Subject: Patch cords for the new switch rows

Hello,

We run datacentres and need a 12-fibre OM3 multimode patch cord, 2 m long, with a female MPO plug at each end. It joins 40 Gbit/s transceivers and patch panels. We expect to take 200,000 a year.

Our trouble is access. Each plug has a space only 16 mm wide and 10 mm high between its neighbours. A technician must be able to push it home and release it without tools, holding it no nearer than 50 mm behind the ferrule face. The whole plug must end within 75 mm of that face. Releasing it should take no more than 30 N. Expect 300 matings.

The plug must fit ports to IEC 61754-7. These take a nose of 9.54 x 4.95 mm with a 2.45 mm key, and admit nothing over 12.4 x 7.7 mm into their mouth. Two sprung hooks hold the plug by a catch 8 mm behind its tip, over a neck of 8.44 ±0.1 mm. The ferrule, to IEC 61754-5, has a 6.4 x 2.5 mm face with 0.7 mm guide holes 4.6 mm apart. It stands 9 mm ahead of the catch when free and 8.3 mm when mated, pressed with 7.8 to 11.8 N. Insertion loss may be 0.5 dB at most.

People tug on cables. A straight pull of 50 N must neither unlatch nor damage the plug, and it should survive 30 N sideways. Our guides take cable up to 3.5 mm thick and turn it at a 35 mm radius. Rooms run from 0 to 60 °C and up to 85 % humidity. Please keep a cord under 30 g, as many hang from one panel.

We are aiming at 9 euros a cord, tested and bagged.

Regards,
Network Infrastructure Purchasing

## Design

**Letting go of a plug no finger can reach**

The port settles the front of the plug and the customer's rack settles the back. I measure x rearwards from the free ferrule face, so the tip is at x = 1 and the catch at x = 9. Something on the plug must hold the port's hooks shut under a 50 N cable pull, yet free them under a hand pull of less than 30 N. A spring-loaded sleeve round the housing does that. Its mouth stands at x = 9.6, over the hooks, and a stroke of 2.4 mm takes it to x = 12, where the neck ends. A pull on the cable goes into the housing and leaves the sleeve forward, so the plug stays locked.

The sleeve is 12.35 mm wide. In a 16 mm space that leaves 3.65 mm between neighbouring sleeves, which is no room for a finger. I could lengthen the sleeve to beyond 50 mm, but it would then enclose most of the flexible boot and stop it from bending. A thin rod beside the boot leaves the boot free.

The rod can't simply be moulded onto the sleeve. On the way in, the port's hooks must drive the sleeve back, and a hand pushing on the rod would hold it forward. So the rod belongs to a separate collar with a window above and below, 4.0 mm long, in which the sleeve's 1.5 mm rim runs. Pulling, the window's front edge takes the rim with it. Pushing, a step inside the collar bears on the plug's rear flange, which gives way by 0.2 mm until it meets the housing. The rim then has 2.3 mm of free run in the window, for the 2.2 mm that is left of the sleeve's stroke.

The collar's bore is 7.0 mm high and must sit between a 7.6 mm band and the 7.65 mm rim, so a one-piece collar would not slide on. I split it into an upper shell with the rod and a lower clip that hooks in at the front and snaps at the rear.

The rod is 2.1 mm thick. At 30 N it carries 30 / 3.46 = 9 MPa. Pushing is harder on it. Over 23 mm, with the fingers keeping the grip straight, it buckles at π² x 2,700 x 0.955 / 23² = 48 N. With the grip free to turn it buckles at a quarter of that, 12 N, and the plug's springs alone resist with about 16 N. I can't count on a grip so firm that it never turns, so the rod must become thicker. At 2.8 mm it would bear 38 N even then, and about half of that at 60 °C.

Two small springs return the sleeve, one in a round channel at each side. One alone would push 5 mm off the axis and cock the sleeve. With 0.22 mm wire, 1.25 mm outside diameter and 30 active coils, each gives 0.625 N/mm. Together they give 2 x 0.625 x 2.7 = 3.4 N at rest and 6.4 N drawn back. The wire then sees about 1,050 MPa, curvature included, which is under half the strength of such fine stainless wire and suits 300 matings.

**A spring round a flat ribbon**

The ferrule must float, so that the port's pins align it and not the housing. It has 0.1 mm of play a side and can retreat 1.5 mm, about twice the 0.7 mm that mating takes. The housing's bore is 3.2 mm high. A round spring in there, with 0.5 mm wire, has a bore of 2.2 mm at most, and the ribbon of twelve fibres is 3.0 mm wide. I therefore buy the oval spring sold for these plugs, 4.4 x 3 mm, whose 3.4 x 2.0 mm bore passes the ribbon flat. It is 14.9 mm long free and 10 mm fitted, at 1.65 N/mm: 8.1 N free and 9.2 N mated.

The spring bears on a small nylon keeper pegged into the back of the guide holes. A silicone sleeve round the ribbon keeps wet epoxy inside the ferrule. I buy the ferrule too. A loss of 0.5 dB needs fibre bores held to about a micron, which is a specialist's moulding.

**From the yarn to the hooks**

The cable's aramid yarn carries the pull, never the fibres. A brass ring crimps the yarn onto the rear body's post and the jacket onto a bought copper eyelet, inside which the fibres can still slide when the ferrule retreats. The rear body snaps into the housing with two arms. Each barb stands 0.37 mm behind its window's edge over 2.8 mm of height, so 50 N of pull and 13 N from the springs give 31 / (0.37 x 2.8) = 30 MPa. The catch faces are raked 10°, so load draws the barbs further in. Snapping home bends an arm 6.5 mm long by 0.37 mm, a strain of at most 1.5 x 1.24 x 0.37 / 6.5² = 1.6 %.

The sideways pull is worse. I take it as acting 8 mm behind the crimp ring, at x = 45. Where the post leaves its conical foot the lever is 18.7 mm, and the stress is 30 x 18.7 / 9.35 = 60 MPa. The first yarn groove is thinner: alone, the post would see 30 x 17.1 / 7.11 = 72 MPa there, but the crimped ring round it takes a share. Corners see more.

Housing, rear body and sleeve are PBT with 30 % glass. Glass-filled nylon would be tougher, but in damp air it grows by some 0.5 %, or 0.06 mm across the sleeve. That is more than the whole 0.05 mm between sleeve and port. The collar is acetal, which slides well and snaps without cracking. The boot is TPE with seven pairs of slots, turned by 90° from pair to pair, so that it bends both ways.

**Four hundred thousand of each**

Nine euros must first pay for cable, two ferrules, polishing and testing. The rest has to be cheap to make and quick to join. At 400,000 a year of each moulded piece, moulds pay for themselves and colour goes into the resin. Apart from the epoxy in the ferrule, the pieces slide, snap, crimp or stretch into place. The crimp ring is drawn from 0.35 mm brass strip, since turning it from bar would waste most of the metal. The outer flats of housing and sleeve have 0.6° of draft. Housing and sleeve moulds open sideways with a core from each end, which forms grooves, windows and waist without further work. With 17 g of cable, the 30 g limit leaves 6.5 g a plug, so metal is kept for springs, crimp and eyelet.

Assembly starts with boot, crimp ring and rear body parked on the jacket. The eyelet goes in, the fibres are ribboned, and the ferrule spring goes over their tips, because it can pass neither jacket nor ferrule later. It parks in the 23.6 mm between ferrule boot and eyelet. After bonding and polishing, the keeper goes on from the side and the rear body comes forward. Sleeve and sleeve springs are put on the housing, which is pushed on until the barbs click. Then come crimp, boot, pull tab and clip.

**What the customer gets**

- Twelve OM3 fibres, 2 m, female plugs: met, by the cable specified and keepers without guide pins. The fibre order from plug to plug isn't set; the buyer must say which the transceivers and panels need.
- Space of 16 x 10 mm: met, 14.1 x 8.75 mm over the raised pad.
- Hand at least 50 mm back: met for pulling, as the grip starts at 56.6 mm. Pushing by the grip isn't shown, for the buckling above: the thicker rod isn't in the model yet, and is then to be tested.
- End within 75 mm: met, 64.8 mm, and 67.2 mm with the tab drawn back.
- Release under 30 N: to be tested. The springs take 6.4 N; the port's hooks and friction add the rest. The rod pulls 5 mm off the axis, so the collar may drag; how much has to be worked out first.
- Port interface: met at the drawn sizes, but not yet shown with moulding scatter and growth at 60 °C. The sleeve is 12.35 x 7.65 mm in 12.4 x 7.7. I made the neck 8.52 mm for wall thickness, only 0.02 mm under its upper limit, so first mouldings must be measured and the mould corrected, toward 8.44 mm if they scatter more.
- Ferrule position and force: met, 9 mm ahead of the catch when free, and 9.2 N mated, within 7.8 to 11.8 N.
- Loss of 0.5 dB: to be tested on every cord.
- Straight pull of 50 N: to be tested. The barbs' 30 MPa leaves out the arms' bending and the sharp corners, still to be worked out for 60 °C. I estimate that the hooks spread the sleeve's mouth by 0.04 mm a side against a catch 0.51 mm deep.
- Side pull of 30 N: not shown, and the weakest point. At 30 N I estimate about 130 MPa in a barb's corner, which is roughly the resin's tensile strength. Glass-filled PBT hardly yields before it cracks, so this stays open: the corner needs a radius, and a new sum before the test.
- 300 matings: to be tested.
- Cable: met for thickness, 3.0 mm in 3.5. Such cable is usually rated for a 30 mm bend at rest, inside the guides' 35 mm, but the supplier must confirm it for this one. The bend at the boot under a side pull is to be tested.
- Climate: to be tested. The resin is chosen for it.
- Under 30 g: met, 26 g.
- Nine euros: not costed. Bought ferrule, drawn ring, self-coloured mouldings and snap assembly serve it.

design.py (build123d, millimetres) builds the pieces and their assembly, and ends with product, the parts list, where each made piece names the folder of its shop programs. Its other words: bodies: what moves as one, the first standing still; joins: how the copies of a body hold; joints: a tree, each at 0 in the pose drawn; after: joints that move first; stops: copies that meet at the end of a range; springs: their two ends; cables: drawn only; order: each copy with the way it comes from, and how far; show: about six seconds of the product at work; stands: false if it is held, hung or bolted down; mounted: what a wall, door or bench holds; set: formed after fitting; yearly: how many are made in a year; spec: the ratings, loads, sizes and flows of such a product; tools: tool points with their payload.

FILE: design.py
"""12-fibre MPO patch cord, 2 m, with a push-pull tab on each plug.

A plug's pieces are drawn along its axis: x runs back from the ferrule's face, and the key is up.
"""
import math

from build123d import *


DRAFT = math.tan(math.radians(0.6))
PLAY = 0.1  # a side, between pieces that slide
FIT = 0.05  # a side, of the rear body's spigot and arms in the housing
STROKE = 2.4  # of the latch sleeve
FLOAT, MATED = 1.5, 0.7  # how far the ferrule can retreat, and how far it does when mated
CLICK = 0.2  # by which a barb passes its catch before anything else meets

# Ferrule: a bought MT, IEC 61754-5
FERRULE_L, FERRULE_W, FERRULE_H = 8, 6.4, 2.5
GUIDE_D, GUIDE_PITCH = 0.7, 4.6
FIBRES, FIBRE_D, FIBRE_BORE, FIBRE_PITCH = 12, 0.125, 0.127, 0.25
MARK_X, MARK_D = 0.7, 0.9
SHOULDER_X, SHOULDER_W, SHOULDER_H = 6, 7, 3  # the ferrule's flange
WELL_X, WELL_H, POCKET_X, POCKET_W, POCKET_H = 3, 0.8, 5.5, 3.6, 1.5  # glue well and boot pocket
RIBBON_X, RIBBON_END, RIBBON_W, RIBBON_H = 4, 9, FIBRES * FIBRE_PITCH, 0.3  # straight to the ferrule boot's end
BUNDLE_X, BUNDLE_W, BUNDLE_H = 23, 1, 0.75  # the outer fibres come in on bends of R48

# Housing: nose, key and catch of the MPO plug, IEC 61754-7
TIP_X, LEAD_IN = 1, 0.6
FLANGE_X = 24.5  # of the rear body, which the springs hold back against its barbs
HOUSING_END = FLANGE_X - CLICK
NOSE_W, NOSE_H, NOSE_BEVEL = 9.54, 4.95, 0.7
MOUTH_W, MOUTH_H = 7.2, 3.4  # leaves a land round the tip that the melt can fill
KEY_W, KEY_TOP, KEY_END = 2.45, 3.1, 10.5
RAMP_X, RIDGE_X, CATCH_X, GROOVE_H = 7.8, 8.45, 9, 2.7
NECK_W = 8.52  # within the standard's 8.44 +-0.1, with the thickest wall beside the ferrule
NECK_END, STOP_X, CHANNEL_D, REAR_BEVEL = 12, 13, 1.4, 0.25  # sleeve stop, spring channels and the full corners behind the neck
BORE_W, BORE_H = SHOULDER_W + 2 * PLAY, SHOULDER_H + 2 * PLAY

# Latch sleeve: within the 12.4 x 7.7 of IEC 61754-7. Sections are (width, height, width of the flats).
SLEEVE_X, BAND_END, WAIST_X, RIM_X, SLEEVE_END = 9.6, 12.7, 13.7, 20.6, FLANGE_X - STROKE
BAND, WAIST, RIM = (12.35, 7.6, 9.8), (12.2, 6.8, 10.2), (10, 7.65, 9.4)
SLEEVE_MOUTH = (10.9, NOSE_H + 2 * PLAY, 9.6)
KEYWAY_W, RECESS_W, RECESS_H = 4.4, 9.3, 7
SLOPE_END, SLOPE_W = 14.7, 8.2
DIMPLE_X, DIMPLE_D, DIMPLE_DEPTH, SCORE_XS, SCORE_DEPTH = 11.5, 1.8, 0.2, (13.9, 15.5), 0.06
LUG_END = 14

# Keeper and springs
SEAT_X, KEEPER_END, PEG_D, PEG_L = 11, 11.7, 0.6, 1
KEEPER_STEP = RIBBON_END + PLAY  # where its slot narrows, behind the ferrule boot
KEEPER_TOP = BORE_H / 2 - 0.7  # leaves room under the housing's roof for the gate's vestige
PASSAGE = 3.2  # through keeper and rear body: it clears both the flat ribbon and the cable's jacket
SPIGOT_X = 21  # the ferrule spring's seat on the rear body
# The ferrule spring is the oval, ground one that is sold for MPO plugs: 8.1 N free and 9.2 N mated.
# Its bore passes the flat ribbon, but neither jacket nor eyelet, so it goes on from the fibres' tips.
OVAL_W, OVAL_H, OVAL_WIRE = 4.4, 3, 0.5
# The two sleeve springs give 3.4 N locked and 6.4 N drawn back.
SLEEVE_SPRING = dict(wire=0.22, outer=1.25, active_coils=30, free_length=13.2, fitted_length=FLANGE_X - LUG_END)
SPRING_YS = [side * (NECK_W + CHANNEL_D) / 2 for side in (-1, 1)]

# Rear body, crimp ring and eyelet
FLANGE, FLANGE_END, PIP_D, PIP_L = (11.6, 6.4, 9.6), 25.7, 0.7, 1.4
ARM_X, ARM_Y, ARM_ROOT_Y, BARB_H = KEEPER_END + FLOAT, 2.65, 2.4, 3  # the arms thicken toward their roots
BARB_W, CREST_H = 8, 2.8  # the barbs ride between the bore's corners, and the bent arms clear the ferrule spring
BARB_END, RAKE = 14.5, math.tan(math.radians(10))  # the raked catch draws the arm outward under load
RELIEF_X, RELIEF_H = 22, 3.1  # the spigot falls away to this height at the flange
SLIT_W = 2.4  # the spigot closes round the passage, but for this slit above and below
POST_D, POST_END, POST_GROOVES = 4.9, 32.3, (28.2, 30.3)
FOOT_D, FOOT_END = 5.5, 26.3  # the cone by which the post widens into the flange
RING_X, RING_STEP, JACKET_X, RING_END, RING_WALL = 26.8, 31.6, 33.2, 37, 0.35
RING_BORE, TAIL_BORE, BITE_D = 5.2, 3.2, 2.8  # both bores before crimping, and the tail's after it
EYELET_L, EYELET_WALL, FLARE_D, FLARE_L = 7, 0.15, 2.5, 0.6  # DIN 46228-1, size 1.5-7

# Cable and boot
CABLE_D, CABLE_CORE = 3, 2
BOOT_D, BOOT_END = 6.7, 61.5
BOOT_TAPER = [(44, BOOT_D / 2), (50, 2.95), (55.5, 2.2), (BOOT_END, 2)]  # (x, radius)
BOOT_SEAT_D = 6.5  # swells to the boot's full size over the crimp ring
# (x, diameter): a mouth on the post's foot, a bead that drops in ahead of the crimp ring, then the seat stretched over it
BOOT_BORE = [(FLANGE_END, FOOT_D), (FOOT_END, POST_D), (RING_X - 0.2, 5.3), (POST_END, 5.2), (RING_END, 3.9), (55.5, 3.15), (BOOT_END, CABLE_D)]
SLOT_X, SLOT_PITCH, SLOT_W, SLOTS = 42, 2.9, 1, 7
DOT_X, DOT_D, DOT_ANGLE = 38.8, 0.9, 35

# Collar: the pull tab above, the clip below
COLLAR_X, COLLAR_END, END_WALL, COLLAR_R = 15.8, 32.8, 0.9, 1.2
COLLAR, COLLAR_BORE = (14.1, 8.4, 11.6), tuple(size + 2 * PLAY for size in WAIST)
WINDOW_W, WINDOW_END = 10.4, FLANGE_X + PLAY
RIB_X, RIB_PITCH, RIB_DEPTH, RIBS = 18.6, 1.6, 0.28, 5
HOOK_X, HOOK_END, HOOK_Z, HOOK_BOTTOM = 16.8, 17.65, -0.9, -1.95
EAR_X, EAR_END, EAR_TOP, EAR_Y, CLIP_END = 26.1, 29.7, 3.3, 5.6, 31.75
EYE_X, EYE_END, EYE_Z, EYE_TOP = 26.9, 29.1, 1.2, 2.4
CHEEK_Y, CHEEK_T, CHEEK_Z, CATCH_H = EAR_Y - PLAY, 0.9, -1.5, 0.55  # the tab's walls behind the ears
PAD_X, PAD_END, PAD_Y, PAD_W, PAD_H = 26.7, 33.2, -0.8, 4.9, 0.35
ARROW_X, SQUARE_X, SIGN_Y, SIGN_W = 26.8, 17.4, 3.4, 1.4
ROD_Y, ROD_Z, ROD_D, ROOT_END, BEAD_X, BEAD_END, BEAD_D = 4.4, 2.5, 2.1, 34, 44.2, 45.2, 3.1
GRIP_X, GRIP_END, GRIP_D = 56.6, 64.8, 3.8
GROOVE_X, GROOVE_PITCH, GROOVE_R, GROOVES = 58.6, 1.25, 0.3, 5

AXIS_Z = COLLAR[1] / 2
PLUGS = [Location((0, 0, AXIS_Z)), Location((-12, 100, AXIS_Z), (0, 0, 5))]
BOOT_TURNS = (0, 90)
COIL_X, COIL_Y, COIL_R, COIL_PITCH, TURNS = 113.5, 56, 36.5, 3.05, 8


def across(x):
    """The plane across the plug at x; its own axes are y and z."""
    return Plane.YZ.offset(x)


def barrel(size, grow=0, crown=0):
    """A section with flats above and below, and arched sides. A crown drafts the flats from their middle."""
    w, h, flat = (s / 2 + grow for s in size)
    edge = h - crown * flat
    with BuildSketch(mode=Mode.PRIVATE) as section:
        with BuildLine():
            Polyline((-flat, edge), *([(0, h)] if crown else []), (flat, edge))
            ThreePointArc((flat, edge), (w, 0), (flat, -edge))
            Polyline((flat, -edge), *([(0, -h)] if crown else []), (-flat, -edge))
            ThreePointArc((-flat, -edge), (-w, 0), (-flat, edge))
        make_face()
    return section.sketch


def outline(*corners):
    """A section from corners (u, v) or (u, v, radius)."""
    with BuildSketch(mode=Mode.PRIVATE) as section:
        with BuildLine():
            Polyline(*[c[:2] for c in corners], close=True)
        make_face()
        for u, v, radius in (c for c in corners if len(c) == 3):
            fillet(section.vertices().sort_by_distance((u, v, 0))[0], radius)
    return section.sketch


def oblong(w, h, grow=0, radius=0.2):
    with BuildSketch(mode=Mode.PRIVATE) as section:
        RectangleRounded(w + 2 * grow, h + 2 * grow, radius)
    return section.sketch


def disc(d):
    return Face(Wire.make_circle(d / 2))


def block(x0, x1, width, height, y=0, z=0):
    return Solid.make_box(x1 - x0, width, height, Plane((x0, y - width / 2, z - height / 2)))


def taper(*sections):
    """A straight loft through (x, section) pairs."""
    return Solid.make_loft([(across(x) * s).face().outer_wire() for x, s in sections], ruled=True)


def drafted_hole(d, x0, x1):
    """A round hole that is d wide at x0 and opens toward x1."""
    return taper((x0, disc(d)), (x1, disc(d + 2 * DRAFT * abs(x1 - x0))))


def both_sides(shape):
    return [shape, shape.mirror(Plane.XZ)]


def glue_well():
    return block(WELL_X, POCKET_X, POCKET_W, (FERRULE_H + WELL_H) / 2, z=(FERRULE_H - WELL_H) / 4)


def make_ferrule():
    with BuildPart() as ferrule:
        with BuildSketch(across(0)):
            RectangleRounded(FERRULE_W, FERRULE_H, 0.1)
        extrude(amount=SHOULDER_X)
        with BuildSketch(across(SHOULDER_X)):
            RectangleRounded(SHOULDER_W, SHOULDER_H, 0.2)
        extrude(amount=FERRULE_L - SHOULDER_X)
        with BuildSketch(Plane.XY.offset(FERRULE_H / 2)):  # two shallow marks on the window's side
            with Locations((MARK_X, 0)), GridLocations(0, GUIDE_PITCH, 1, 2):
                Circle(MARK_D / 2)
        extrude(amount=-0.1, mode=Mode.SUBTRACT)
        with BuildSketch(across(0)):  # guide holes and fibre bores
            with GridLocations(GUIDE_PITCH, 0, 2, 1):
                Circle(GUIDE_D / 2)
            with GridLocations(FIBRE_PITCH, 0, FIBRES, 1):
                Circle(FIBRE_BORE / 2)
        extrude(amount=FERRULE_L, mode=Mode.SUBTRACT)
        add([glue_well(), block(POCKET_X, FERRULE_L, POCKET_W, POCKET_H)], mode=Mode.SUBTRACT)
    return ferrule.part


def gather(ribbon, bundle):
    """The fibres from one side: straight, two tangent arcs, and straight again."""
    with BuildSketch(mode=Mode.PRIVATE) as side:
        with BuildLine():
            flat = Polyline((RIBBON_X, 0), (RIBBON_X, ribbon / 2), (RIBBON_END, ribbon / 2))
            bend = TangentArc(flat @ 1, ((RIBBON_END + BUNDLE_X) / 2, (ribbon + bundle) / 4), tangent=(1, 0))
            TangentArc(bend @ 1, (BUNDLE_X, bundle / 2), tangent=bend % 1)
            Polyline((BUNDLE_X, bundle / 2), (BOOT_END, bundle / 2), (BOOT_END, 0))
            mirror(about=Plane.XZ)
        make_face()
    return side.sketch


def make_fibre_end():
    """The cable's twelve fibres: bare in the ferrule, then a short ribbon, then loose and gathered into the jacket."""
    with BuildPart() as fibres:
        extrude(gather(RIBBON_W, BUNDLE_W), amount=RIBBON_W, both=True)
        extrude(Plane.XZ * gather(RIBBON_H, BUNDLE_H), amount=RIBBON_W, both=True, mode=Mode.INTERSECT)
        with BuildSketch(across(0)):
            with GridLocations(FIBRE_PITCH, 0, FIBRES, 1):
                Circle(FIBRE_D / 2)
        extrude(amount=RIBBON_X)
    return fibres.part


def make_epoxy():
    fibres = make_fibre_end()
    with BuildPart() as epoxy:
        add(glue_well())
        add(fibres, mode=Mode.SUBTRACT)
    return epoxy.part


def ribbon_slot():
    return block(POCKET_X, RIBBON_END, RIBBON_W, RIBBON_H)


def make_ferrule_boot():
    """A closed sleeve round the ribbon, which slips into the ferrule's pocket and holds back the wet epoxy."""
    with BuildPart() as boot:
        add(block(POCKET_X, RIBBON_END, POCKET_W, POCKET_H))
        chamfer(boot.faces().sort_by(Axis.X)[0].edges().filter_by(Axis.Y), 0.3)
        chamfer(boot.edges().filter_by(Axis.Z).group_by(Axis.X)[0], 0.08)
        add(ribbon_slot(), mode=Mode.SUBTRACT)
    return boot.part


def keeper_slot():
    """Open above, for the ferrule boot and the fibres."""
    wide, narrow = POCKET_W / 2 + FIT, PASSAGE / 2
    with BuildPart(mode=Mode.PRIVATE) as slot:
        with BuildSketch(Plane.XY.offset(SHOULDER_H / 2)):
            add(outline((FERRULE_L, 0), (FERRULE_L, wide), (KEEPER_STEP, wide), (KEEPER_STEP, narrow), (SEAT_X, narrow), (SEAT_X, 0)))
            mirror(about=Plane.XZ)
        extrude(amount=-(SHOULDER_H + POCKET_H) / 2 - FIT)
    return slot.part


def make_keeper():
    """The pinless keeper of a female plug: two pegs locate it in the guide holes, and the spring holds it there."""
    slot, seat = keeper_slot(), OVAL_W / 2 + FIT
    with BuildPart() as keeper:
        with BuildSketch(across(FERRULE_L)), Locations((0, KEEPER_TOP)):
            RectangleRounded(SHOULDER_W, KEEPER_TOP + SHOULDER_H / 2, 0.2, align=(Align.CENTER, Align.MAX))
        extrude(amount=KEEPER_END - FERRULE_L)
        add(slot, mode=Mode.SUBTRACT)
        with BuildSketch():  # a seat that centres the spring on the fibres
            add(outline((SEAT_X, -seat), (KEEPER_END, -seat - 0.15), (KEEPER_END, seat + 0.15), (SEAT_X, seat)))
        extrude(amount=SHOULDER_H, both=True, mode=Mode.SUBTRACT)
        with BuildSketch(across(FERRULE_L)):
            with GridLocations(GUIDE_PITCH, 0, 2, 1):
                Circle(PEG_D / 2)
        extrude(amount=-PEG_L)
    return keeper.part


def make_ferrule_spring():
    with BuildPart() as spring:
        with BuildSketch():
            SlotOverall(OVAL_W, OVAL_H, rotation=90)
            offset(amount=-OVAL_WIRE, mode=Mode.SUBTRACT)
        extrude(amount=SPIGOT_X - SEAT_X)
    return spring.part


def make_sleeve_spring():
    with BuildPart() as spring:
        with BuildSketch():
            Circle(SLEEVE_SPRING["outer"] / 2)
            Circle(SLEEVE_SPRING["outer"] / 2 - SLEEVE_SPRING["wire"], mode=Mode.SUBTRACT)
        extrude(amount=SLEEVE_SPRING["fitted_length"])
    return spring.part


def bore(*stations, gap=0):
    """The housing's bore, less a gap all round: a straight seat for ferrule and keeper; behind the neck it opens, and its corners round out."""
    opening = [(x, DRAFT * max(x - NECK_END, 0)) for x in stations]
    return taper(*[(x, oblong(BORE_W, BORE_H, grow - gap, 0.2 + 2 * grow)) for x, grow in opening])


def housing_rooms():
    """The funnel round the ferrule, and the bore behind its shoulder."""
    mouth = taper((TIP_X, oblong(MOUTH_W, MOUTH_H, radius=0.5)), (SHOULDER_X, oblong(FERRULE_W, FERRULE_H, PLAY)))
    return mouth, bore(SHOULDER_X, NECK_END, HOUSING_END)


def nose(w, h, bevel=NOSE_BEVEL):
    """The housing's section: bevelled corners, and flats drafted from their middle."""
    flat, side = w / 2 - bevel, h / 2 - bevel
    half = [(0, h / 2), (flat, h / 2 - DRAFT * flat), (w / 2, side), (w / 2, -side), (flat, DRAFT * flat - h / 2)]
    return outline(*half, *[(-y, -z) for y, z in half])


def make_housing():
    section, tip, rooms = nose(NOSE_W, NOSE_H), nose(NOSE_W - 1.1, NOSE_H - 0.6), housing_rooms()
    neck, ridge, root = NECK_W / 2, NOSE_W / 2, NOSE_H / 2 - 0.5
    with BuildPart() as housing:
        add(taper((TIP_X, tip), (TIP_X + LEAD_IN, section), (NECK_END, section)))
        with BuildSketch(across(NECK_END)):
            add(nose(NOSE_W, NOSE_H, REAR_BEVEL))
        extrude(amount=HOUSING_END - NECK_END)
        with BuildSketch(Plane.XZ):  # key, with its lead-in
            add(outline((TIP_X, root), (TIP_X, KEY_TOP - 0.4), (TIP_X + LEAD_IN, KEY_TOP), (KEY_END, KEY_TOP), (KEY_END, root)))
        extrude(amount=KEY_W / 2, both=True)
        with BuildSketch():  # grooves for the port's latch arms, which end in the ramp of the catch ridge
            add(outline((0, neck), (RAMP_X, neck), (RIDGE_X, ridge), (RIDGE_X, NOSE_W), (0, NOSE_W)))
            mirror(about=Plane.XZ)
        extrude(amount=GROOVE_H / 2, both=True, mode=Mode.SUBTRACT)
        with BuildSketch():  # neck for the port's hooks; they climb out over its 45 degree face once the sleeve is back
            foot = CATCH_X + (ridge - neck) / 2
            add(outline((foot, neck), (NECK_END, neck), (NECK_END, neck + 1), (foot - 1, neck + 1)))
            mirror(about=Plane.XZ)
        extrude(amount=NOSE_H / 2, both=True, mode=Mode.SUBTRACT)
        with BuildSketch(across(STOP_X)):  # spring channels
            with Locations([(y, 0) for y in SPRING_YS]):
                Circle(CHANNEL_D / 2)
        extrude(amount=HOUSING_END - STOP_X, mode=Mode.SUBTRACT)
        with BuildSketch():  # windows for the barbs
            y = BORE_W / 2
            add(outline((STOP_X, y), (BARB_END, y), (BARB_END + 2 * RAKE, y + 2), (STOP_X, y + 2)))
            mirror(about=Plane.XZ)
        extrude(amount=BARB_H / 2 + PLAY, both=True, mode=Mode.SUBTRACT)
        add(rooms, mode=Mode.SUBTRACT)
    return housing.part


def sleeve_room():
    """In front, the chamfered mouth that closes over the port's hooks; behind it, a close guide on the housing."""
    lip, mouth = SLEEVE_X + 0.4, barrel(SLEEVE_MOUTH, DRAFT * (STOP_X - SLEEVE_X))
    chamfered = barrel((SLEEVE_MOUTH[0] + 0.3, SLEEVE_MOUTH[1] + 0.1, SLEEVE_MOUTH[2] + 0.3))
    guide = [(x, nose(NOSE_W + 2 * gap, NOSE_H + 2 * gap, REAR_BEVEL)) for x, gap in ((STOP_X, PLAY), (SLEEVE_END, PLAY + DRAFT * (SLEEVE_END - STOP_X)))]
    groove, lug = drafted_hole(CHANNEL_D - PLAY, LUG_END, SLEEVE_END), drafted_hole(CHANNEL_D - 2 * PLAY, STOP_X, LUG_END)
    with BuildPart(mode=Mode.PRIVATE) as room:
        add(taper((SLEEVE_X, chamfered), (lip, mouth), (STOP_X, barrel(SLEEVE_MOUTH))))
        add(block(SLEEVE_X, KEY_END + 2 * PLAY, KEYWAY_W, 2 * (KEY_TOP + PLAY)))  # keyways
        add(block(SLEEVE_X, SLEEVE_X + 0.15, RECESS_W, RECESS_H))  # recess in the front face
        add(taper(*guide))
        with Locations([(0, y) for y in SPRING_YS]):
            add(groove)  # closes the spring's channel
            add(lug, mode=Mode.SUBTRACT)  # meets the stop in front and the spring behind
    return room.part


def make_sleeve():
    band, waist, rim = (barrel(size, crown=DRAFT) for size in (BAND, WAIST, RIM))
    high, low = (barrel((SLOPE_W + 1, size[1], SLOPE_W), crown=DRAFT) for size in (BAND, WAIST))
    room = sleeve_room()
    with BuildPart() as sleeve:
        add(taper((SLEEVE_X, band), (BAND_END, band), (WAIST_X, waist), (SLEEVE_END, waist)))
        add(taper((BAND_END, high), (SLOPE_END, low)))  # the middle of roof and floor falls more gently
        with BuildSketch(across(RIM_X)):  # rim, by which the collar pulls
            add(rim)
        extrude(amount=SLEEVE_END - RIM_X)
        for x, (w, h, flat) in ((DIMPLE_X, BAND), *((x, WAIST) for x in SCORE_XS)):  # scores round the sides
            with BuildSketch(across(x)):
                Rectangle(w + 1, h - 0.3)
                add(barrel((w - 2 * SCORE_DEPTH, h, flat - 2 * SCORE_DEPTH)), mode=Mode.SUBTRACT)
            extrude(amount=0.1, both=True, mode=Mode.SUBTRACT)
        with BuildSketch(Plane((DIMPLE_X, -BAND[0] / 2, 0))):  # dimple on the side of fibre 1
            r = DIMPLE_D / 2
            add(outline((0, 0), (r, 0), (r - 0.3, DIMPLE_DEPTH / 2), (r - 0.35, DIMPLE_DEPTH), (0, DIMPLE_DEPTH)))
        revolve(axis=Axis((DIMPLE_X, 0, 0), (0, 1, 0)), mode=Mode.SUBTRACT)
        add(room, mode=Mode.SUBTRACT)
    return sleeve.part


def post_line(x0):
    """The crimp post's outline: two grooves into which the ring presses the yarn, and a chamfer on which its step seats."""
    r, groove = POST_D / 2, ((-0.5, 0), (-0.3, 0.15), (0.3, 0.15), (0.5, 0))
    return [(x0, r), *[(x + dx, r - deep) for x in POST_GROOVES for dx, deep in groove], (RING_STEP, r), (POST_END, r - 0.3)]


def post_room():
    return drafted_hole(PASSAGE, FLANGE_X, POST_END) + taper((SPIGOT_X, disc(PASSAGE)), (FLANGE_X, disc(PASSAGE)))

def make_rear_body():
    """Seats all three springs and stops sleeve and ferrule. Its barbs take the cable's pull, spigot and arms its bending."""
    outer, barb, gap = BORE_W / 2, BARB_W / 2, SLIT_W / 2
    with BuildPart() as body:
        add(bore(ARM_X, FLANGE_X, gap=FIT))
        with BuildSketch():  # the fork between the arms, the ferrule spring's seat, and the arms' lead-ins
            add(outline((ARM_X, 0), (ARM_X, ARM_Y + 0.15), (BARB_END, ARM_Y), (SPIGOT_X, ARM_ROOT_Y, 0.2), (SPIGOT_X, gap), (FLANGE_X, gap), (FLANGE_X, 0)))
            add(outline((ARM_X, outer - 0.15), (ARM_X + 0.4, outer + 0.1), (ARM_X, outer + 0.1)))
            mirror(about=Plane.XZ)
        extrude(amount=BORE_H, both=True, mode=Mode.SUBTRACT)
        with BuildSketch(Plane.XZ):  # the arms bear on roof and floor only behind the windows
            add(outline((ARM_X, BARB_H / 2), (BARB_END, BARB_H / 2), (BARB_END + 2, BARB_H / 2 + 0.25), (ARM_X, BARB_H)))
            mirror(about=Plane.XZ)
        extrude(amount=BORE_W, both=True, mode=Mode.SUBTRACT)
        with BuildSketch(across(SPIGOT_X - 1)):  # and the spigot only at its edges, beside the housing's side walls
            add(outline((-ARM_Y, BORE_H / 2 + 0.1), (-gap, RELIEF_H / 2), (gap, RELIEF_H / 2), (ARM_Y, BORE_H / 2 + 0.1), (0, BORE_H)))
            mirror(about=Plane.XZ)
        extrude(amount=FLANGE_X - SPIGOT_X + 1, mode=Mode.SUBTRACT)
        with BuildSketch(Plane.XZ):  # a relief, so that a side pull bears well inside the housing's lip
            add(outline((RELIEF_X, BORE_H / 2 + 0.1), (FLANGE_X, RELIEF_H / 2), (FLANGE_X, BORE_H), (RELIEF_X, BORE_H)))
            mirror(about=Plane.XZ)
        extrude(amount=BORE_W, both=True, mode=Mode.SUBTRACT)
        with BuildSketch():  # barbs
            add(outline((ARM_X, outer - 0.15), (BARB_END - 0.15, barb), (BARB_END + RAKE * (barb - outer), barb), (BARB_END, outer), (BARB_END, outer - 0.15)))
            mirror(about=Plane.XZ)
        extrude(amount=CREST_H / 2, both=True)
        with BuildSketch(across(FLANGE_X)):
            add(barrel(FLANGE))
        extrude(amount=FLANGE_END - FLANGE_X)
        with Locations([(0, y) for y in SPRING_YS]):  # pips, which pilot the sleeve springs
            add(taper((FLANGE_X - PIP_L, disc(PIP_D - 0.2)), (FLANGE_X, disc(PIP_D))))
        with BuildSketch():  # crimp post
            add(outline((FLANGE_END, 0), (FLANGE_END, FOOT_D / 2), *post_line(FOOT_END), (POST_END, 0)))
        revolve(axis=Axis.X)
        add(post_room(), mode=Mode.SUBTRACT)
    return body.part


def make_crimp_ring():
    """A stepped band, as crimped on the post and on the jacket; its wall keeps the area that it had before."""
    inside = [*post_line(RING_X), (JACKET_X, BITE_D / 2), (RING_END, BITE_D / 2)]
    before = [RING_BORE - (RING_BORE - TAIL_BORE) * min(max((x - RING_STEP) / (JACKET_X - RING_STEP), 0), 1) for x, _ in inside]
    outside = [(x, math.sqrt(r * r + RING_WALL * (d + RING_WALL))) for (x, r), d in zip(inside, before)]
    with BuildPart() as ring:
        with BuildSketch():
            add(outline(*inside, *outside[::-1]))
        revolve(axis=Axis.X)
    return ring.part


def make_eyelet():
    """Lies under jacket and yarn and bears the crimp, so that the fibres stay free to slide."""
    r, flare, front = CABLE_CORE / 2, FLARE_D / 2, JACKET_X - FLARE_L
    outside = [(front, flare), (JACKET_X, r), (front + EYELET_L, r)]
    with BuildPart() as eyelet:
        with BuildSketch():
            add(outline(*outside, *[(x, y - EYELET_WALL) for x, y in outside[::-1]]))
        revolve(axis=Axis.X)
    return eyelet.part


def make_cable_end():
    """The jacket inside the plug; the fibres lie loose in its core and slide back into it."""
    with BuildPart() as jacket:
        with BuildSketch(across(JACKET_X)):
            Circle(CABLE_D / 2)
            Circle(CABLE_CORE / 2, mode=Mode.SUBTRACT)
        extrude(amount=BOOT_END - JACKET_X)
    return jacket.part


def boot_room():
    return taper(*[(x, disc(d)) for x, d in BOOT_BORE])


def make_boot():
    start = BOOT_TAPER[0][0]
    with BuildPart() as boot:
        with BuildSketch():
            with BuildLine():
                flank = Spline(*BOOT_TAPER, tangents=((1, 0), (1, -0.02)))
                Polyline(BOOT_TAPER[-1], (BOOT_END, 0), (FLANGE_END, 0), (FLANGE_END, BOOT_SEAT_D / 2),
                         (POST_END, BOOT_SEAT_D / 2), (COLLAR_END, BOOT_D / 2), BOOT_TAPER[0])
            make_face()
        revolve(axis=Axis.X)
        for k in range(SLOTS):  # pairs of slots, in turn at the sides and above and below
            x = SLOT_X + k * SLOT_PITCH
            web = 0.9 * (flank @ max(0, (x - start) / (BOOT_END - start))).Y
            with BuildSketch(Plane.XZ if k % 2 else Plane.XY):
                with Locations((x, 0)), GridLocations(0, web + BOOT_D, 1, 2):
                    SlotOverall(BOOT_D, SLOT_W, rotation=90)
            extrude(amount=BOOT_D, both=True, mode=Mode.SUBTRACT)
        with Locations(Rot(DOT_ANGLE, 0, 0) * Pos(DOT_X, 0, BOOT_D / 2)):  # shallow dot
            Cone(DOT_D / 2 - 0.2, DOT_D / 2 + 0.2, 0.25, mode=Mode.SUBTRACT)
        add(boot_room(), mode=Mode.SUBTRACT)
    return boot.part


def collar_shell():
    """The outside that tab and clip share, with its grip ribs and the windows in which the sleeve's rim runs."""
    w, h, flat = (s / 2 for s in COLLAR)
    with BuildSketch(across(RIB_X), mode=Mode.PRIVATE) as crescent:  # a rib's step: deepest at the corner, none at the seam
        with BuildLine():
            step = ThreePointArc((w + 0.02, 0.4), (w - 0.55, 2.5), (flat - RIB_DEPTH, h + 0.1))
            Polyline(step @ 1, (w + 1, h + 0.1), (w + 1, 0.4), step @ 0)
        make_face()
    notch = Solid.extrude(crescent.sketch.face(), (0.2 - RIB_PITCH, RIB_DEPTH, 0))
    with BuildPart(mode=Mode.PRIVATE) as shell:
        with BuildSketch(across(COLLAR_X)):
            add(barrel(COLLAR))
        extrude(amount=COLLAR_END - COLLAR_X)
        fillet(shell.edges().filter_by(GeomType.CIRCLE).group_by(Axis.X)[-1], 0.4)
        chamfer(shell.faces().sort_by(Axis.X)[0].edges(), 0.12)
        with BuildSketch(Plane.XZ):  # the roof rounds down into the end wall
            add(outline((COLLAR_X, -h), (COLLAR_END, -h), (COLLAR_END, h, COLLAR_R), (COLLAR_X, h)))
        extrude(amount=COLLAR[0], both=True, mode=Mode.INTERSECT)
        with Locations([(k * RIB_PITCH, 0) for k in range(RIBS)]):
            add(both_sides(notch) + both_sides(notch.mirror(Plane.XY)), mode=Mode.SUBTRACT)
        add(block(RIM_X, WINDOW_END, WINDOW_W, 2 * COLLAR[1]), mode=Mode.SUBTRACT)
    return shell.part


def clip_side(gap=0):
    """The clip from the side: nose, seam and ear. With a gap, the room that the tab leaves for it, open above the ear."""
    front, low, top = COLLAR_X - 1, -COLLAR[1], (COLLAR[1],) if gap else (EAR_TOP, 0.9)
    return outline((front, low), (front, HOOK_BOTTOM + 2 * gap), (HOOK_END - 2 * gap, HOOK_BOTTOM + 2 * gap, 0.4),
                   (HOOK_END - 2 * gap, HOOK_Z - gap, 0.25), (HOOK_X - gap, HOOK_Z - gap, 0.3), (HOOK_X - gap, 0, 0.5),
                   (EAR_X - gap, 0, 1.5), (EAR_X - gap, *top), (EAR_END + 2 * gap, *top), (EAR_END + 0.4 + 3 * gap, 2 * gap - 0.3, 0.7),
                   (CLIP_END + gap, 2 * gap - 0.7, 1), (CLIP_END + gap, low))


def tab_room():
    """Open below: room for sleeve and flange, then for the boot. The step between them pushes the plug home."""
    height, boot, wall_x = COLLAR[1], BOOT_D / 2 + 0.15, COLLAR_END - END_WALL
    with BuildPart(mode=Mode.PRIVATE) as room:
        with BuildSketch(across(COLLAR_X)):
            add(barrel(COLLAR_BORE))
            Rectangle(COLLAR_BORE[0], height, align=(Align.CENTER, Align.MAX))
        extrude(amount=FLANGE_END - COLLAR_X)
        with BuildSketch(Plane.XZ.shift_origin((COLLAR_X, 0, COLLAR_BORE[1] / 2))):  # clears the sleeve's slope
            add(outline((0, 0), (1, 0), (0, 0.25)))
        extrude(amount=SLOPE_W / 2 + 0.5, both=True)
        with BuildSketch(across(FLANGE_END)):
            with Locations((0, COLLAR_BORE[1] / 2)):
                RectangleRounded(2 * (CHEEK_Y - CHEEK_T), 2 * height, 0.3, align=(Align.CENTER, Align.MAX))
        extrude(amount=wall_x - FLANGE_END)
        with BuildSketch(across(wall_x)):
            Circle(boot)
            add(outline((-boot, 0), (-boot - 0.2, -height), (boot + 0.2, -height), (boot, 0)))
        extrude(amount=END_WALL)
    return room.part


def make_pull_tab():
    shell, room, top = collar_shell(), tab_room(), COLLAR[1] / 2
    rod, grip, root_x, sign = ROD_D / 2, GRIP_D / 2, COLLAR_END - END_WALL + PLAY, SIGN_W / 2
    cheeks = block(WINDOW_END, COLLAR_END, 2 * CHEEK_Y, 2 * top, z=top + CHEEK_Z)
    with BuildPart() as tab:
        add(shell)
        with BuildSketch(Plane.XZ):
            add(clip_side(gap=0.12))
        add(extrude(amount=COLLAR[0], both=True, mode=Mode.PRIVATE) - cheeks, mode=Mode.SUBTRACT)
        add(room, mode=Mode.SUBTRACT)
        with BuildSketch(across(EYE_X + 0.15)):  # barbs, which snap into the ears' eyes
            catch = EYE_TOP - CLICK
            add(outline((CHEEK_Y, EYE_Z + PLAY), (CHEEK_Y + CATCH_H, catch - 0.2), (CHEEK_Y + CATCH_H, catch), (CHEEK_Y, catch)))
            mirror(about=Plane.YZ)
        extrude(amount=EYE_END - EYE_X - 0.3)
        with BuildSketch(Plane.XY.offset(top + PAD_H)):  # raised pad
            left, right = PAD_Y - PAD_W / 2, PAD_Y + PAD_W / 2
            add(outline((PAD_X, left, 2.4), (PAD_END, left), (PAD_END, right), (PAD_X, right, 2.4)))
        extrude(amount=COLLAR_BORE[1] / 2 - top - PAD_H)
        fillet(tab.faces().sort_by(Axis.Z)[-1].edges(), 0.15)
        with BuildSketch(Plane.XY.offset(top)):  # sunk arrow and square
            with Locations((ARROW_X, SIGN_Y)):
                add(outline((-sign, -sign), (sign / 2, -sign), (1.5 * sign, 0), (sign / 2, sign), (-sign, sign)))
            with Locations((SQUARE_X, SIGN_Y)):
                Rectangle(SIGN_W, SIGN_W)
        extrude(amount=-0.1, mode=Mode.SUBTRACT)
        with BuildSketch(Plane((0, ROD_Y, ROD_Z))):  # rod, bead and grooved grip
            add(outline((root_x, 0), (root_x, rod + 0.1), (ROOT_END, rod + 0.1), (ROOT_END + 0.3, rod),
                        (BEAD_X, rod, 0.2), (BEAD_X, BEAD_D / 2, 0.2), (BEAD_END, BEAD_D / 2, 0.2), (BEAD_END, rod, 0.2),
                        (GRIP_X, rod), (GRIP_X + 0.7, grip, 1.5), (GRIP_END, grip, 0.4), (GRIP_END, 0)))
            with Locations([(GROOVE_X + k * GROOVE_PITCH, grip) for k in range(GROOVES)]):
                Circle(GROOVE_R, mode=Mode.SUBTRACT)
        revolve(axis=Axis((0, ROD_Y, ROD_Z), (1, 0, 0)))
    return tab.part


def clip_room():
    """Open above. It widens at the mouth, so that the clip can swing shut about its noses."""
    inside, mouth, step = barrel(COLLAR_BORE), barrel(COLLAR_BORE, 0.25), FLANGE_END + PLAY
    with BuildPart(mode=Mode.PRIVATE) as room:
        add(taper((COLLAR_X, mouth), (HOOK_X, inside), (step, inside)))
        with BuildSketch(across(step)):
            add(inside)
            Rectangle(COLLAR[0], COLLAR[1], align=(Align.CENTER, Align.MIN))
            Rectangle(2 * EAR_Y, 2 * COLLAR[1], mode=Mode.INTERSECT)
        extrude(amount=COLLAR_END - step)
    return room.part


def make_tab_clip():
    shell, room = collar_shell(), clip_room()
    with BuildPart() as clip:
        add(shell)
        with BuildSketch(Plane.XZ):
            add(clip_side())
            with Locations(((EYE_X + EYE_END) / 2, (EYE_Z + EYE_TOP) / 2)):
                RectangleRounded(EYE_END - EYE_X, EYE_TOP - EYE_Z, 0.15, mode=Mode.SUBTRACT)
        extrude(amount=COLLAR[0], both=True, mode=Mode.INTERSECT)
        add(room, mode=Mode.SUBTRACT)
    return clip.part


if __name__ == "__main__":
    ferrule, fibre_end, epoxy, ferrule_boot, keeper = make_ferrule(), make_fibre_end(), make_epoxy(), make_ferrule_boot(), make_keeper()
    housing, sleeve, ferrule_spring, sleeve_spring = make_housing(), make_sleeve(), make_ferrule_spring(), make_sleeve_spring()
    rear_body, cable_end, eyelet, crimp_ring, boot = make_rear_body(), make_cable_end(), make_eyelet(), make_crimp_ring(), make_boot()
    pull_tab, tab_clip = make_pull_tab(), make_tab_clip()
    assembly = Compound(children=[
        *[plug * housing for plug in PLUGS],  # Housing
        *[plug * ferrule for plug in PLUGS],  # MT ferrule
        *[plug * fibre_end for plug in PLUGS],  # Fibre end
        *[plug * epoxy for plug in PLUGS],  # Epoxy
        *[plug * ferrule_boot for plug in PLUGS],  # Ferrule boot
        *[plug * keeper for plug in PLUGS],  # Keeper
        *[plug * Location((SEAT_X, 0, 0), (0, 90, 0)) * ferrule_spring for plug in PLUGS],  # Ferrule spring
        *[plug * sleeve for plug in PLUGS],  # Latch sleeve
        *[plug * Location((LUG_END, y, 0), (0, 90, 0)) * sleeve_spring for plug in PLUGS for y in SPRING_YS],  # Sleeve spring
        *[plug * rear_body for plug in PLUGS],  # Rear body
        *[plug * cable_end for plug in PLUGS],  # Cable end
        *[plug * eyelet for plug in PLUGS],  # Eyelet
        *[plug * crimp_ring for plug in PLUGS],  # Crimp ring
        *[plug * Rot(turn, 0, 0) * boot for plug, turn in zip(PLUGS, BOOT_TURNS)],  # Boot
        *[plug * pull_tab for plug in PLUGS],  # Pull tab
        *[plug * tab_clip for plug in PLUGS],  # Tab clip
    ])


def at(n, x, y=0, z=0):
    """A point of plug n, where it lies."""
    return list((PLUGS[n - 1] * Pos(x, y, z)).position)


def way(n, x, y=0, z=0):
    return list(Vector(at(n, x, y, z)) - Vector(at(n, 0)))


def cable_run():
    """From the first boot up the back of the coil, round and down through its turns, and out to the second boot."""
    def on_coil(angle, z, out=0):
        return Vector(COIL_X, COIL_Y, z) + Vector(COIL_R + out, 0).rotate(Axis.Z, angle)

    floor, first, last = CABLE_D / 2, 150, 30 + 360 * TURNS
    lead_in = [at(1, BOOT_END), (84, 2.5, 3.3), (108, 10, 2)]
    climb = [on_coil(*spot) for spot in ((-35, 2.4, 3.3), (-5, 5.5, 3.2), (25, 11, 3.2), (55, 17, 3.2), (85, 22, 3.2), (118, 24.5, 2))]
    turns = [on_coil(angle, floor + COIL_PITCH * (last - angle) / 360) for angle in range(first, last + 1, 30)]
    lead_out = [on_coil(62, floor + 0.1, 3), (98, 108, 2.3), (72, 110, 3.5), at(2, BOOT_END)]
    points = [Vector(p) for p in lead_in + climb + turns + lead_out]
    line = Edge.make_spline(points, [way(1, 1), way(2, -1)], scale=False)
    return [["cord", list(p), list(line.tangent_at(p))] for p in points]


def plug_order(n):
    """While the fibres are bonded and polished, boot, crimp ring and rear body wait on the jacket, and the spring on the fibres ahead of the eyelet."""
    front, rear = way(n, -1), way(n, 1)
    return [
        {"put": [f"Cable end-{n}"], "from": rear, "travel": 10},
        {"put": [f"Eyelet-{n}"], "from": front, "travel": 10},
        {"put": [f"Fibre end-{n}"], "in_place": "threaded"},
        {"put": [f"Ferrule spring-{n}"], "from": front, "travel": 22},
        {"put": [f"Ferrule boot-{n}"], "from": front, "travel": 10},
        {"put": [f"MT ferrule-{n}"], "from": front, "travel": 10},
        {"put": [f"Epoxy-{n}"], "in_place": "poured"},
        {"put": [f"Keeper-{n}"], "path": [way(n, PEG_L + 0.3), [0, 0, -6]], "aside": {f"Ferrule spring-{n}": way(n, 5)}},
        {"put": [f"Rear body-{n}"], "from": rear, "travel": 50},
        {"group": f"shell {n}", "steps": [
            {"put": [f"Housing-{n}"]},
            {"put": [f"Latch sleeve-{n}"], "from": rear, "travel": 16},
            {"put": [f"Sleeve spring-{2 * n - 1}", f"Sleeve spring-{2 * n}"], "from": rear, "travel": 12}]},
        {"put": [f"@shell {n}"], "from": front, "travel": 26},
        {"put": [f"Crimp ring-{n}"], "from": rear, "travel": 36},
        {"put": [f"Boot-{n}"], "from": rear, "travel": 36},
        {"put": [f"Pull tab-{n}"], "from": [0, 0, 1], "travel": 12},
        {"put": [f"Tab clip-{n}"], "turn": {"at": at(n, HOOK_X, 0, HOOK_Z), "axis": way(n, 0, 1), "angle": 16}, "path": [way(n, 0.8, 0, -0.2), [0, 0, -8]]},
    ]


ENDS = (1, 2)
BLACK, JACKET = "#262627 plastic", "#8cd4ca plastic"
product = {
    "name": "MPO patch cord, 12 fibres OM3, 2 m, with push-pull tabs",
    "yearly": 200000,
    "pieces": {
        "Cable end": {"bought": "round cable 3.0 mm, 12 fibres OM3 50/125, aramid yarn, halogen-free jacket, 2 m", "material": "TPE", "finish": JACKET, "grams": 0.25},
        "Fibre end": {"bought": "fibres of the same cable, OM3 50/125, ribbonised", "material": "glass", "finish": "clear", "grams": 0.03},
        "Epoxy": {"bought": "two-part optical epoxy resin", "material": "resin", "finish": "#8a5a20 plastic", "grams": 0.02},
        "Eyelet": {"bought": "flared eyelet DIN 46228-1 1.5-7, tinned", "material": "copper", "finish": "tin", "grams": 0.06},
        "MT ferrule": {"bought": "MT ferrule, 12 fibres, multimode, IEC 61754-5", "material": "PPS-GF40", "finish": "#3c3c3e plastic", "grams": 0.2},  # a specialist's moulding: its bores hold 0.001
        "Ferrule boot": {"folder": "ferrule_boot", "material": "silicone", "finish": "black rubber"},
        "Keeper": {"folder": "keeper", "material": "PA6", "finish": BLACK},
        "Rear body": {"folder": "rear_body", "material": "PBT-GF30", "finish": BLACK},
        "Housing": {"folder": "housing", "material": "PBT-GF30", "finish": BLACK},
        "Latch sleeve": {"folder": "latch_sleeve", "material": "PBT-GF30", "finish": "#8ccad2 plastic"},
        "Ferrule spring": {"bought": "oval MPO ferrule spring 4.4 x 3, wire 0.5, 9 active coils, ends closed and ground, free length 14.9, 1.65 N/mm",
                           "material": "stainless spring steel 301", "finish": "stainless steel", "grams": 0.18},
        "Sleeve spring": {"folder": "sleeve_spring", "material": "stainless spring steel 301", "finish": "stainless steel"},
        "Crimp ring": {"folder": "crimp_ring", "material": "brass C260", "finish": "brass", "set": True},
        "Boot": {"folder": "boot", "material": "TPE", "finish": BLACK},
        "Pull tab": {"folder": "pull_tab", "material": "acetal (POM)", "finish": BLACK},
        "Tab clip": {"folder": "tab_clip", "material": "acetal (POM)", "finish": BLACK},
    },
    # Only the limp cable joins the two plugs, and the fibres bow and slip in it as a ferrule retreats
    "bodies": {"cord": [f"Housing-{n}" for n in ENDS],
               **{f"ferrule {n}": [f"{p}-{n}" for p in ("MT ferrule", "Fibre end", "Epoxy", "Ferrule boot", "Keeper")] for n in ENDS},
               **{f"sleeve {n}": [f"Latch sleeve-{n}"] for n in ENDS},
               **{f"tab {n}": [f"Pull tab-{n}", f"Tab clip-{n}"] for n in ENDS}},
    # The cable's aramid yarn, which carries the pull, is crimped between ring and post but not drawn
    "joins": [[f"{a}-{n}", f"{b}-{n}", how] for n in ENDS for a, b, how in (
        ("Rear body", "Housing", "snap"), ("Crimp ring", "Rear body", "crimp"), ("Crimp ring", "Cable end", "crimp"), ("Eyelet", "Cable end", "crimp"),
        ("Boot", "Crimp ring", "press"), ("Epoxy", "MT ferrule", "glue"), ("Epoxy", "Fibre end", "glue"), ("Tab clip", "Pull tab", "snap"))],
    "joints": [joint for n in ENDS for joint in (
        {"name": f"release {n}", "type": "slide", "on": "cord", "moves": f"sleeve {n}", "at": at(n, RIM_X), "axis": way(n, 1), "range": [0, STROKE]},
        # Lost motion: while the tab pushes the plug home, the port's latch arms can drive the sleeve back.
        {"name": f"push {n}", "type": "slide", "on": f"sleeve {n}", "moves": f"tab {n}", "at": at(n, RIM_X), "axis": way(n, -1), "range": [0, STROKE], "after": {f"release {n}": STROKE}},
        {"name": f"contact {n}", "type": "slide", "on": "cord", "moves": f"ferrule {n}", "at": at(n, SHOULDER_X), "axis": way(n, 1), "range": [0, FLOAT]})],
    "stops": [{"joint": f"{joint} {n}", "at": end, "between": [f"{a}-{n}", f"{b}-{n}"]} for n in ENDS for joint, end, a, b in (
        ("release", 0, "Latch sleeve", "Housing"), ("release", STROKE, "Latch sleeve", "Rear body"),
        ("push", 0, "Pull tab", "Latch sleeve"), ("push", STROKE, "Pull tab", "Rear body"),
        ("contact", 0, "MT ferrule", "Housing"), ("contact", FLOAT, "Keeper", "Rear body"))],
    "springs": [*[{"copy": f"Ferrule spring-{n}", "from": ["cord", at(n, SPIGOT_X)], "to": [f"ferrule {n}", at(n, SEAT_X)]} for n in ENDS],
                *[{"copy": f"Sleeve spring-{2 * n - 1 + k}", "from": ["cord", at(n, FLANGE_X, y)], "to": [f"sleeve {n}", at(n, LUG_END, y)]}
                  for n in ENDS for k, y in enumerate(SPRING_YS)]],
    "cables": [{"d": CABLE_D, "finish": JACKET, "through": cable_run()}],
    "order": plug_order(1) + plug_order(2),
    "show": [{"move": {f"{joint} {n}": to for n in ENDS for joint, to in moves.items()}, "seconds": seconds} for moves, seconds in (
        ({"release": STROKE, "push": STROKE, "contact": MATED}, 1.5), ({"release": 0, "push": 0}, 1),
        ({"release": STROKE}, 1.5), ({"contact": 0}, 1), ({"release": 0}, 1))],
    "stands": False, "mounted": [f"Housing-{n}" for n in ENDS],
    "spec": {"mates": [["Latch sleeve-1", "MPO plug"], ["MT ferrule-1", "MT ferrule"]],
             "swap": {"pull": [1, 0, 0], "grip": "Pull tab-1", "release": "release 1", "tools": False},
             "grams": 26,  # with the 17 g of cable between the plugs
             "loads": [{"on": "Crimp ring-1", "newtons": 50, "way": [1, 0, 0]},
                       {"on": "Pull tab-1", "newtons": 30, "way": [1, 0, 0], "at": at(1, GRIP_END, ROD_Y, ROD_Z)},
                       {"joint": "release 1", "newtons": 30}]},
}
